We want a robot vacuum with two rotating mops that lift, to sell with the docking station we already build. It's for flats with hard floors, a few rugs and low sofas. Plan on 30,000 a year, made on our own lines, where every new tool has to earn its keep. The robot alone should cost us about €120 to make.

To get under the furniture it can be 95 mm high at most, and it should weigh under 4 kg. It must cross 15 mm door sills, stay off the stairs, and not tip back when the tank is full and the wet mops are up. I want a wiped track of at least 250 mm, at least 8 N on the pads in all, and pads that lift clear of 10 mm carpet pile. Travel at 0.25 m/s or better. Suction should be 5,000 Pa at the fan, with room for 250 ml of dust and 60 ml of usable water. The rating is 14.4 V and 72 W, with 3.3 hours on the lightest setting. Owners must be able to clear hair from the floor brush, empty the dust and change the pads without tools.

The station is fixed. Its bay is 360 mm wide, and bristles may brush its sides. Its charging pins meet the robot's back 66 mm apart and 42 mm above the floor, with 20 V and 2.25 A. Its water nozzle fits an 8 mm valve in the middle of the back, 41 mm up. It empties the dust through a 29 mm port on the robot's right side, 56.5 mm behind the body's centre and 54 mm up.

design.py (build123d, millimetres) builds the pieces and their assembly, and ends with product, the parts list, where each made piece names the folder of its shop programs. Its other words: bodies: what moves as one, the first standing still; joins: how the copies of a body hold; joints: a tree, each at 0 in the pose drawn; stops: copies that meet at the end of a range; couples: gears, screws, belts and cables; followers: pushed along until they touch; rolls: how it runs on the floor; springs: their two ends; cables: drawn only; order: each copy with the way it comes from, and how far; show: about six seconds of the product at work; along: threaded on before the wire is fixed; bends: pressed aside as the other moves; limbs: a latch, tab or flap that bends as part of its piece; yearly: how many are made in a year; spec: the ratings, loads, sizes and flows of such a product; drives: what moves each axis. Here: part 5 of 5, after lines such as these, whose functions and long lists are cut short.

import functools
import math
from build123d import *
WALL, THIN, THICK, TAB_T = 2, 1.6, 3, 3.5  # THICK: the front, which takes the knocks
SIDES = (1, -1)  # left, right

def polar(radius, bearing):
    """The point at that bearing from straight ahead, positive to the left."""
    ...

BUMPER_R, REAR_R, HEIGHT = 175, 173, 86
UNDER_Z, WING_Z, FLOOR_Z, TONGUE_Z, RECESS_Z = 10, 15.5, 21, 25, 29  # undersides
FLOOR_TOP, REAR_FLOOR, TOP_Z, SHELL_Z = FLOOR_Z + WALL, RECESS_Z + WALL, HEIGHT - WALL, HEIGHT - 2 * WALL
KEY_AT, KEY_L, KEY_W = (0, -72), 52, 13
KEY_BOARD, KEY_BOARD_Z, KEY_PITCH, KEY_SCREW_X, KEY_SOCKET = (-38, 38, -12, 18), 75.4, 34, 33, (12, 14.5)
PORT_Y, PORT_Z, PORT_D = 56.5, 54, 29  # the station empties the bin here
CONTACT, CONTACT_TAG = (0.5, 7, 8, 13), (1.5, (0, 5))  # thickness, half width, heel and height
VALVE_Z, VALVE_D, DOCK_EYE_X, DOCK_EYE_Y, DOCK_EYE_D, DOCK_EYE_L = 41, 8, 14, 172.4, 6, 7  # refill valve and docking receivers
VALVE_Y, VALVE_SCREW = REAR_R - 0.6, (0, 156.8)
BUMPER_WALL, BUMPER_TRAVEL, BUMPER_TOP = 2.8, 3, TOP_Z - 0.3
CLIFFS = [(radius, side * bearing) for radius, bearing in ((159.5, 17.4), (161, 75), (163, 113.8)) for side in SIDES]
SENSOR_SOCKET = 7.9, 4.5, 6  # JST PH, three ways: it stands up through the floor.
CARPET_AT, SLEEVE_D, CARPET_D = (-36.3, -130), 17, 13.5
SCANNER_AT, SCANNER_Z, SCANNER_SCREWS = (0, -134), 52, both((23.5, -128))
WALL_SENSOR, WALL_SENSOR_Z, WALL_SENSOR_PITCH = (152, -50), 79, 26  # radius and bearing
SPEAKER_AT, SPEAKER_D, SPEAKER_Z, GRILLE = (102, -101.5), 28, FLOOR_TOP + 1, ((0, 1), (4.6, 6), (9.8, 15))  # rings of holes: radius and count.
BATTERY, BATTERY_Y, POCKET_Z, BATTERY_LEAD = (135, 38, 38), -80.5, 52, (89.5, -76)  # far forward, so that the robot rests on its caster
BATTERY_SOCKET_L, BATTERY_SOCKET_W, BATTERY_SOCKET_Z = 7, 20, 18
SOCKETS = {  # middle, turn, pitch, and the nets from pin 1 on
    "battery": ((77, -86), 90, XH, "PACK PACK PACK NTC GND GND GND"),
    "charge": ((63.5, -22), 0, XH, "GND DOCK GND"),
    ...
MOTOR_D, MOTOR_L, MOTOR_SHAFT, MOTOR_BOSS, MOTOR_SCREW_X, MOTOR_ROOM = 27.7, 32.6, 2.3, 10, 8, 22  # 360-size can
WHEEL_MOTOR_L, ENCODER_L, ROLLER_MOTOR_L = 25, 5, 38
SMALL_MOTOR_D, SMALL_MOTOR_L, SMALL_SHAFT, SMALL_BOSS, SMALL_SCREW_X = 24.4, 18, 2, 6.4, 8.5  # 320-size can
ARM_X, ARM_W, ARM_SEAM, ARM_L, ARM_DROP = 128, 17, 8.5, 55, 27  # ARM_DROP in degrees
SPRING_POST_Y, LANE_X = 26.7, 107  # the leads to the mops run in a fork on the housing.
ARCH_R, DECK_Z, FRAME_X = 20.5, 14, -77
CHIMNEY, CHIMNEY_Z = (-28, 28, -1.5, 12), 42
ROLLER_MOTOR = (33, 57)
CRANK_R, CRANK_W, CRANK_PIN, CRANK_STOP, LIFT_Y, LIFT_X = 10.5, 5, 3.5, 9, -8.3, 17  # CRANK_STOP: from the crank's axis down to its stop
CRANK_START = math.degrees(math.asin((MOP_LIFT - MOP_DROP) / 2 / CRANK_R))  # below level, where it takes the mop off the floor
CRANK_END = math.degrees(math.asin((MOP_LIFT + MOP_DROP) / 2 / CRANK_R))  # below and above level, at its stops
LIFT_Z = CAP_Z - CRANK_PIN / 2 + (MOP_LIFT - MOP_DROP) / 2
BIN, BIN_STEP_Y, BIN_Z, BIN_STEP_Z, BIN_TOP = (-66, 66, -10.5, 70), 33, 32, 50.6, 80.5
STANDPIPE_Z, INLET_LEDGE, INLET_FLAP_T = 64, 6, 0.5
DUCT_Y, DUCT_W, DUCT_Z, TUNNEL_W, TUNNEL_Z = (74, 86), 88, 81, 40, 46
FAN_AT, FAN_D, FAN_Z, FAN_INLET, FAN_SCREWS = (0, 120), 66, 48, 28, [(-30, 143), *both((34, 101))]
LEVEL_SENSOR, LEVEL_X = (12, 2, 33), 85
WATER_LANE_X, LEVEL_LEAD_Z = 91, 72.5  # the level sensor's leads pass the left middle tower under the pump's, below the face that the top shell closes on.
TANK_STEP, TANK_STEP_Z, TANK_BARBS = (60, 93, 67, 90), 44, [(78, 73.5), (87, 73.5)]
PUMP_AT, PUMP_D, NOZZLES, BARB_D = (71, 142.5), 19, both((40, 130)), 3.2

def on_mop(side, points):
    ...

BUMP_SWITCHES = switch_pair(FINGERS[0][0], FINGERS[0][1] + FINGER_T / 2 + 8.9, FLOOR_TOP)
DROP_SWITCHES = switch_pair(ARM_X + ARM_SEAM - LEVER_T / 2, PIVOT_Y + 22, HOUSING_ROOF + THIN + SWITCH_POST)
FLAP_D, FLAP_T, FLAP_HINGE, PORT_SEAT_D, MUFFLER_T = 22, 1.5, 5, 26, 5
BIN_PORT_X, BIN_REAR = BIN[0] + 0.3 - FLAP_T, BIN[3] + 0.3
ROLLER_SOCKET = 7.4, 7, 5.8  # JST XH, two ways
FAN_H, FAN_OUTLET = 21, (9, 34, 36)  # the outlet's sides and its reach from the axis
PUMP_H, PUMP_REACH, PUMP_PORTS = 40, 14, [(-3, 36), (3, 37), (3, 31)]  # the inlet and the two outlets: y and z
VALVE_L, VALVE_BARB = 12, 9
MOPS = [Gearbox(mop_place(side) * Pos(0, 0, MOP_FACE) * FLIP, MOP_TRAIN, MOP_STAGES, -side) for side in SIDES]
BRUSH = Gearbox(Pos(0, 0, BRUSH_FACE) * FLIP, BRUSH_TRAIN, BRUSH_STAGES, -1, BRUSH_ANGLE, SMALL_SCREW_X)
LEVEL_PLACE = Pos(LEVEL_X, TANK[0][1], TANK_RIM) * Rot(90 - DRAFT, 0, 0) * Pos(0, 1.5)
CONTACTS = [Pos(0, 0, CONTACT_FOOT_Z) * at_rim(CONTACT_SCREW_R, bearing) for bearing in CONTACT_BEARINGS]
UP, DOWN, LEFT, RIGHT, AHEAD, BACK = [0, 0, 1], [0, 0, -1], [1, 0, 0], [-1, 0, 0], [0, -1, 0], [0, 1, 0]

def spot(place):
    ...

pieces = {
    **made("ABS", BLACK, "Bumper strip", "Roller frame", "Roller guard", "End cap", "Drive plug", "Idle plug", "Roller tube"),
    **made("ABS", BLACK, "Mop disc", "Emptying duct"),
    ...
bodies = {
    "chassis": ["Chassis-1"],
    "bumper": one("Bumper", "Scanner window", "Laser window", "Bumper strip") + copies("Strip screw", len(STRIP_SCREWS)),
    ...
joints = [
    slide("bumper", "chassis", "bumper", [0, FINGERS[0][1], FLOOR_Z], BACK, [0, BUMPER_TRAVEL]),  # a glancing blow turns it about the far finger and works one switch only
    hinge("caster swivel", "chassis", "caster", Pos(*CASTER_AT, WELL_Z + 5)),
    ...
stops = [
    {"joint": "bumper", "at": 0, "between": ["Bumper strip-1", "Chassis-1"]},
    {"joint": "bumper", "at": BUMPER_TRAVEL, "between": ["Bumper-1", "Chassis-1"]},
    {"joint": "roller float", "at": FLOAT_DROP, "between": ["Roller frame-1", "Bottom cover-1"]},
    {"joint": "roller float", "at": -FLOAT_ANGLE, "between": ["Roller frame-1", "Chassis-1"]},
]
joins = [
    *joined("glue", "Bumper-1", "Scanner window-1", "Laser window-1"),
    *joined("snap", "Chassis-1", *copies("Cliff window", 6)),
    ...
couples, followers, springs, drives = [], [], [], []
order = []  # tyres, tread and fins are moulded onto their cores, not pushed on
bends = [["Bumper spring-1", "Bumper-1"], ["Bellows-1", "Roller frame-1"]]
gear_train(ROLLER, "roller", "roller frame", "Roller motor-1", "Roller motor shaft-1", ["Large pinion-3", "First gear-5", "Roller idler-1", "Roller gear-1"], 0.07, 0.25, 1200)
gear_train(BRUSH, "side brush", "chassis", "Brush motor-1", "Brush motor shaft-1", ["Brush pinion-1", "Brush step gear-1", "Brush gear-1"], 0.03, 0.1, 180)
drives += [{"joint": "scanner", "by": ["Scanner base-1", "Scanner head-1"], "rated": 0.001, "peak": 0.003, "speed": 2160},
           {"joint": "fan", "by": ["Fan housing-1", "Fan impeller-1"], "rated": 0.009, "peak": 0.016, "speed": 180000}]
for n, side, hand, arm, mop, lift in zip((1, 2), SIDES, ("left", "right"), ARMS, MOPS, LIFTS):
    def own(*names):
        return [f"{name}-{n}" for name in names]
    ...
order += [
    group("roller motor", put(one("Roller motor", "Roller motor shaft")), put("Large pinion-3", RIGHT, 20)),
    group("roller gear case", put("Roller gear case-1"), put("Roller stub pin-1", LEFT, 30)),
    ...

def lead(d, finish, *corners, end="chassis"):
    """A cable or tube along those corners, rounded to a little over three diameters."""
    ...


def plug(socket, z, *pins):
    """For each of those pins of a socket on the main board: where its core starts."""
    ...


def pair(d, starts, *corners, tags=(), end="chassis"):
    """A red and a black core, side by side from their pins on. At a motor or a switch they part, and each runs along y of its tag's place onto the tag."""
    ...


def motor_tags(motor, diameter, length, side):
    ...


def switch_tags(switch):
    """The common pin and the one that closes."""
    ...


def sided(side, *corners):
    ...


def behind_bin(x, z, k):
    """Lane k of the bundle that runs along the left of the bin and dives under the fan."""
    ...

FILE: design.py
# Rails
#   Pack, 14.4 V (12 to 16.8): lithium-ion pack -> "battery" socket (three pins a pole, 9 A) -> 12 A fuse -> main switch -> shunt -> all motor stages
#     It would take 5.6 A at work and 7.5 A with all drives at their ratings. The controller, which reads the shunt, slows the fan to hold 5 A, or 72 W; where that isn't enough, it slows the drives too
#     The main switch is a MOSFET: the power key turns it on, and the controller holds it. Let go, the robot is off; on the station it wakes by itself
#   Station, 20 V 2.25 A: two rear contacts -> "charge" socket -> diode -> charger (BQ24610: 16.8 V, 1.8 A, with precharge, cut-off and thermistor) -> the pack's side of the main switch
#   3.3 V 2 A, step-down from the pack or the station: motion controller, navigation computer, radio, gyroscope, encoders, cliff, wall, carpet, level and docking sensors, key board
#   5 V 2 A, likewise, and off in standby: scanner, obstacle laser, amplifier
# Drivers and inputs, by socket
#   "left wheel", "right wheel": a DRV8870 bridge (1.2 A), the motor's encoder, and the drop switch, which stops the drive
#   "left mop", "right mop": a DRV8870 for the spin motor (2.2 A) and one for the lift motor (0.4 A), with both channels of its encoder
#   "roller": a DRV8870 (3.3 A). "brush": a DRV8870 (0.28 A). The controller reads the currents of wheels, mops, roller and brush
#   "water": a MOSFET with a freewheel diode for the pump (0.5 A), and the tank's level sensor
#   "fan": pack voltage (2.8 A), PWM and tachometer for the fan's own driver
#   "left sensors", "right sensors": three cliff sensors and a bumper switch each. "wall", "carpet", "dock": their sensors
#   "scanner", "laser": 5 V and a serial line each. "keys": the key board. "speaker": the amplifier
#   The lift motors and the pump are pulsed down to their 12 V
# There is no stop button: a key, a dropped wheel, a cliff or an overcurrent makes the controller cut the drives
RED, WIRE, TUBE = "red rubber", "black rubber", "#5a9cf0 rubber"
FINE = 0.8
PUMP_ENDS = [(PUMP_AT[0] - PUMP_REACH, PUMP_AT[1] + y, REAR_FLOOR + z) for y, z in PUMP_PORTS]
CONTACT_TAGS = [spot(place * Pos(*CONTACT_TAG[1], CONTACT[0])) for place in CONTACTS]
SENSOR_PLUG_Z = FLOOR_Z + SENSOR_SOCKET[2]

ROLLER_PLUG = FRAME_X + ROLLER_MOTOR_L + THIN + ROLLER_SOCKET[2] / 2, -ROLLER_MOTOR[0]
LEVEL_END = spot(LEVEL_PLACE * Pos(0, LEVEL_SENSOR[2], LEVEL_SENSOR[1] / 2))
VALVE_BARB_Y = VALVE_Y - VALVE_L + 3
cables = [
    *pair(1.6, plug("battery", 78, 3, 5), (*BATTERY_LEAD, 78), (*BATTERY_LEAD, BATTERY_SOCKET_Z), (BATTERY[0] / 2 + BATTERY_SOCKET_L, BATTERY_LEAD[1], BATTERY_SOCKET_Z)),
    *pair(1.3, plug("fan", 78.4, 2, 3), (40, -33, 78.4), (60, -31, 78.4), (79.5, -21, 78.4), (79.5, 70, 78.4), (45, 97, 78.4), (18.2, 109.5, 76)),
    # The roller's lead has a loop of 90 to spare, which is drawn down through the bay's roof with the module
    *pair(1.2, plug("roller", 77, 1, 2), (-72, -44, 77), (-72, -22, 77), (-48, -22, 77), (*ROLLER_PLUG, 77), (*ROLLER_PLUG, ROLLER_MOTOR[1] + ROLLER_SOCKET[1]), end="roller frame"),
    *pair(1, plug("brush", 72, 1, 2), (-96, -101, 72), (-97, -100, 58), tags=motor_tags(BRUSH.motor(), SMALL_MOTOR_D, SMALL_MOTOR_L, 1)),
    *pair(FINE, plug("water", LEVEL_LEAD_Z, 4, 5), (WATER_LANE_X, -12, LEVEL_LEAD_Z), (WATER_LANE_X, 28, LEVEL_LEAD_Z), (LEVEL_X, 38, 73.5), (*LEVEL_END[:2], 73.5), LEVEL_END),
    *pair(1, plug("water", 75, 1, 2), (WATER_LANE_X, -18, 75), (WATER_LANE_X, 84, 75), (93, 100, 75.5), (88, 128, 76.5), (*PUMP_AT, 76.5), (*PUMP_AT, REAR_FLOOR + PUMP_H)),  # bows outward past the left lift crank
    lead(1.6, RED, *plug("charge", 73, 2)[0], *behind_bin(75, 73, 0), (24, 146, 41), (*CONTACT_TAGS[0][:2], 41), CONTACT_TAGS[0]),
    lead(1.6, WIRE, *plug("charge", 73, 3)[0], *behind_bin(77.3, 73, 1), (27, 144, 36), (-16, 146, 38), (*CONTACT_TAGS[1][:2], 41), CONTACT_TAGS[1]),
    *pair(FINE, plug("dock", 75.3, 3, 2), (55, -16, 75.3), *behind_bin(75, 75.3, 2), (21, 143, 44), (-DOCK_EYE_X, 152, VALVE_Z), (-DOCK_EYE_X, DOCK_EYE_Y - DOCK_EYE_L, VALVE_Z)),
    *pair(FINE, plug("dock", 72, 4, 2), (57, -18.5, 73.5), (64, -18, 75.3), *behind_bin(77.3, 75.3, 3), (27, 145, 45), (DOCK_EYE_X, 156, VALVE_Z), (DOCK_EYE_X, DOCK_EYE_Y - DOCK_EYE_L, VALVE_Z)),
    *pair(FINE, plug("scanner", 76, 1, 2), (7, -109.3, 76), (-8, -109.3, 76), (-8, -109.3, 64), (-8, SCANNER_AT[1] + 19.3, 64)),
    *pair(FINE, plug("laser", 74, 1, 2), (30, -114, 74), (31, -114, 50), (31, -153, 46), (20, -153, 46)),
    *pair(FINE, plug("carpet", 73, 1, 2), (-30, -114, 73), (-31, -114, 50), (*CARPET_AT, 45), (*CARPET_AT, UNDER_Z + 9.5 + SENSOR_SOCKET[2])),
    *pair(FINE, plug("wall", 79, 1, 2), (-44, -97, 79), (-86, -94, 79), (-104, -87, 73), (*polar(WALL_SENSOR[0] - 4, WALL_SENSOR[1]), 73)),
    *pair(FINE, plug("speaker", 78, 1, 2), (78, -108, 78), (SPEAKER_AT[0], -106, 78), (SPEAKER_AT[0], -106, SPEAKER_Z + 5)),
    *pair(FINE, plug("keys", KEY_BOARD_Z + 2.1, 1, 2), (KEY_SOCKET[0], KEY_AT[1] + KEY_SOCKET[1], KEY_BOARD_Z + 2.1)),
    # Water: from the refill valve to the tank, to the pump, and to a nozzle over each mop
    lead(4, TUBE, (0, VALVE_BARB_Y, VALVE_Z + VALVE_BARB), (0, VALVE_BARB_Y, 79), (44, 128, 79), (52, 96, 68), (*TANK_BARBS[1], 68), (*TANK_BARBS[1], TANK_STEP_Z + 5)),
    lead(4, TUBE, (*TANK_BARBS[0], TANK_STEP_Z + 5), (*TANK_BARBS[0], 62.5), (50, 92, 62), (41.5, *PUMP_ENDS[0][1:]), PUMP_ENDS[0]),
    lead(4, TUBE, PUMP_ENDS[1], (48, *PUMP_ENDS[1][1:]), (34, 147, 73), (-30, 147, 73), (*NOZZLES[1], 62), (*NOZZLES[1], REAR_FLOOR + 6)),
    lead(4, TUBE, PUMP_ENDS[2], (41, *PUMP_ENDS[2][1:]), (*NOZZLES[0], 47), (*NOZZLES[0], REAR_FLOOR + 6)),
]
for k, (side, hand) in enumerate(zip(SIDES, ("left", "right"))):
    front, middle, rear = (polar(*place) for place in CLIFFS[::2])
    start, lift_end = SOCKETS[f"{hand} mop"][0][1], on_mop(1, [(LIFT_X + 29, LIFT_Y)])[0]
    cables += [
        *pair(1.2, plug(f"{hand} wheel", 75, 1, 2), *sided(side, (93, -66, 75), (93, -63, 38), (ARM_X - WHEEL_MOTOR_L - THIN, -63, 38)), end=f"{hand} arm"),
        *pair(FINE, plug(f"{hand} wheel", 72, 7, 8), *sided(side, (99, -57, 72), (105, -36, 67), (130, -36.5, 67), (141.5, -15.5, 66)), tags=switch_tags(DROP_SWITCHES[k])),
        *pair(1.2, plug(f"{hand} mop", 77.5, 1, 2), *sided(side, (LANE_X + 3, start - 5 * side, 77.5), (LANE_X + 3, 50, 77.5), (117, 60, 78), (119, 74, 80.6)), tags=motor_tags(MOPS[k].motor(), MOTOR_D, MOTOR_L, -side)),
        *pair(FINE, plug(f"{hand} mop", 76.5 + side, 3, 4), *sided(side, (LANE_X, start - side, 76.5 + side), (LANE_X, 62, 77.5), (96, 86, 77.5), (100, 116, 77.5), (*lift_end, 77.5), (*lift_end, LIFT_Z + 4.5))),
        *pair(FINE, plug(f"{hand} sensors", 73, 1, 4), *sided(side, (54, -112, 73), (53, -127, 63), (43, -141, 58), (*front, 45), (*front, SENSOR_PLUG_Z))),
        *pair(FINE, plug(f"{hand} sensors", 70.5, 7, 2), *sided(side, (56, -112.5, 70.5), (58, -112.5, 50), (72, -107, 44), (80.5, -108, 38)), tags=switch_tags(BUMP_SWITCHES[k])),
        *pair(FINE, plug(f"{hand} sensors", 75, 1, 5), *sided(side, (60, -116, 75), (87, -115, 62), (130, -80, 55), (141, -66, 55), (146, -60, 61.5), (*middle, 61.5), (*middle, SENSOR_PLUG_Z))),
        *pair(FINE, plug(f"{hand} sensors", 77, 1, 6), *sided(side, (64, -113.5, 77), (88, -113, 66), (131, -81, 58), (142, -67, 58), (148, -55, 64), (155, -20, 64), (156, 20, 32), (157, 40, 32), (*rear, 32), (*rear, SENSOR_PLUG_Z))),
    ]

product = {
    "name": "Robot vacuum with two rotating, lifting mops",
    "yearly": 30000,
    "pieces": pieces, "bodies": bodies, "joins": joins, "joints": joints, "stops": stops, "couples": couples, "followers": followers,
    "springs": springs, "bends": bends, "drives": drives, "cables": cables, "order": order,
    "limbs": [{"name": "bin flap", "of": "Bin flap-1", "box": [[-FLAP_D, -FLAP_D, -1], [FLAP_D, FLAP_HINGE, FLAP_T + 1]], "at": [BIN_PORT_X, PORT_Y, PORT_Z + FLAP_HINGE], "axis": BACK, "range": [0, 60]},
              {"name": "inlet flap", "of": "Inlet flap-1", "box": [[BIN[0], BIN[2], -1], [BIN[1], CHIMNEY[3], 2]], "at": [0, CHIMNEY[3], STANDPIPE_Z + INLET_FLAP_T], "axis": RIGHT, "range": [0, 70]}],
    "rolls": {"along": AHEAD, "wheels": [["left wheel", "Tyre-1"], ["right wheel", "Tyre-2"], ["caster roller", "Caster tread-1"]]},
    "show": [
        {"move": {"roll": 200, "left mop spin": 720, "right mop spin": -720, "side brush": -720, "roller": -1080, "scanner": 1080, "fan": 1440}, "seconds": 2.5, "steady": True},
        {"move": {"left lift crank": -CRANK_START - CRANK_END, "right lift crank": CRANK_START + CRANK_END}, "seconds": 1},
        {"move": {"roll": 350, "side brush": -1260, "roller": -1980, "scanner": 1800, "fan": 2880}, "seconds": 1.5, "steady": True},
        {"move": {"left lift crank": 0, "right lift crank": 0, "bumper": BUMPER_TRAVEL}, "seconds": 1},
    ],
    "spec": {"size": [None, None, HEIGHT], "grams": 3600, "volts": 14.4, "watts": 72, "run_hours": 3.3,
             "flows": [{"of": "air", "bar": 0.05, "in": [0, 5, 30], "out": [0, BIN[3] - 15, 62], "open": {"inlet flap": 70}, "bore": 10},  # from the roller to the filter
                       {"of": "air", "bar": 0.05, "in": [0, DUCT_Y[0] + 2, 62], "out": [20, FAN_AT[1] + FAN_OUTLET[2] - 2, FAN_Z + 10], "bore": 8}]},  # from the filter through the fan
}
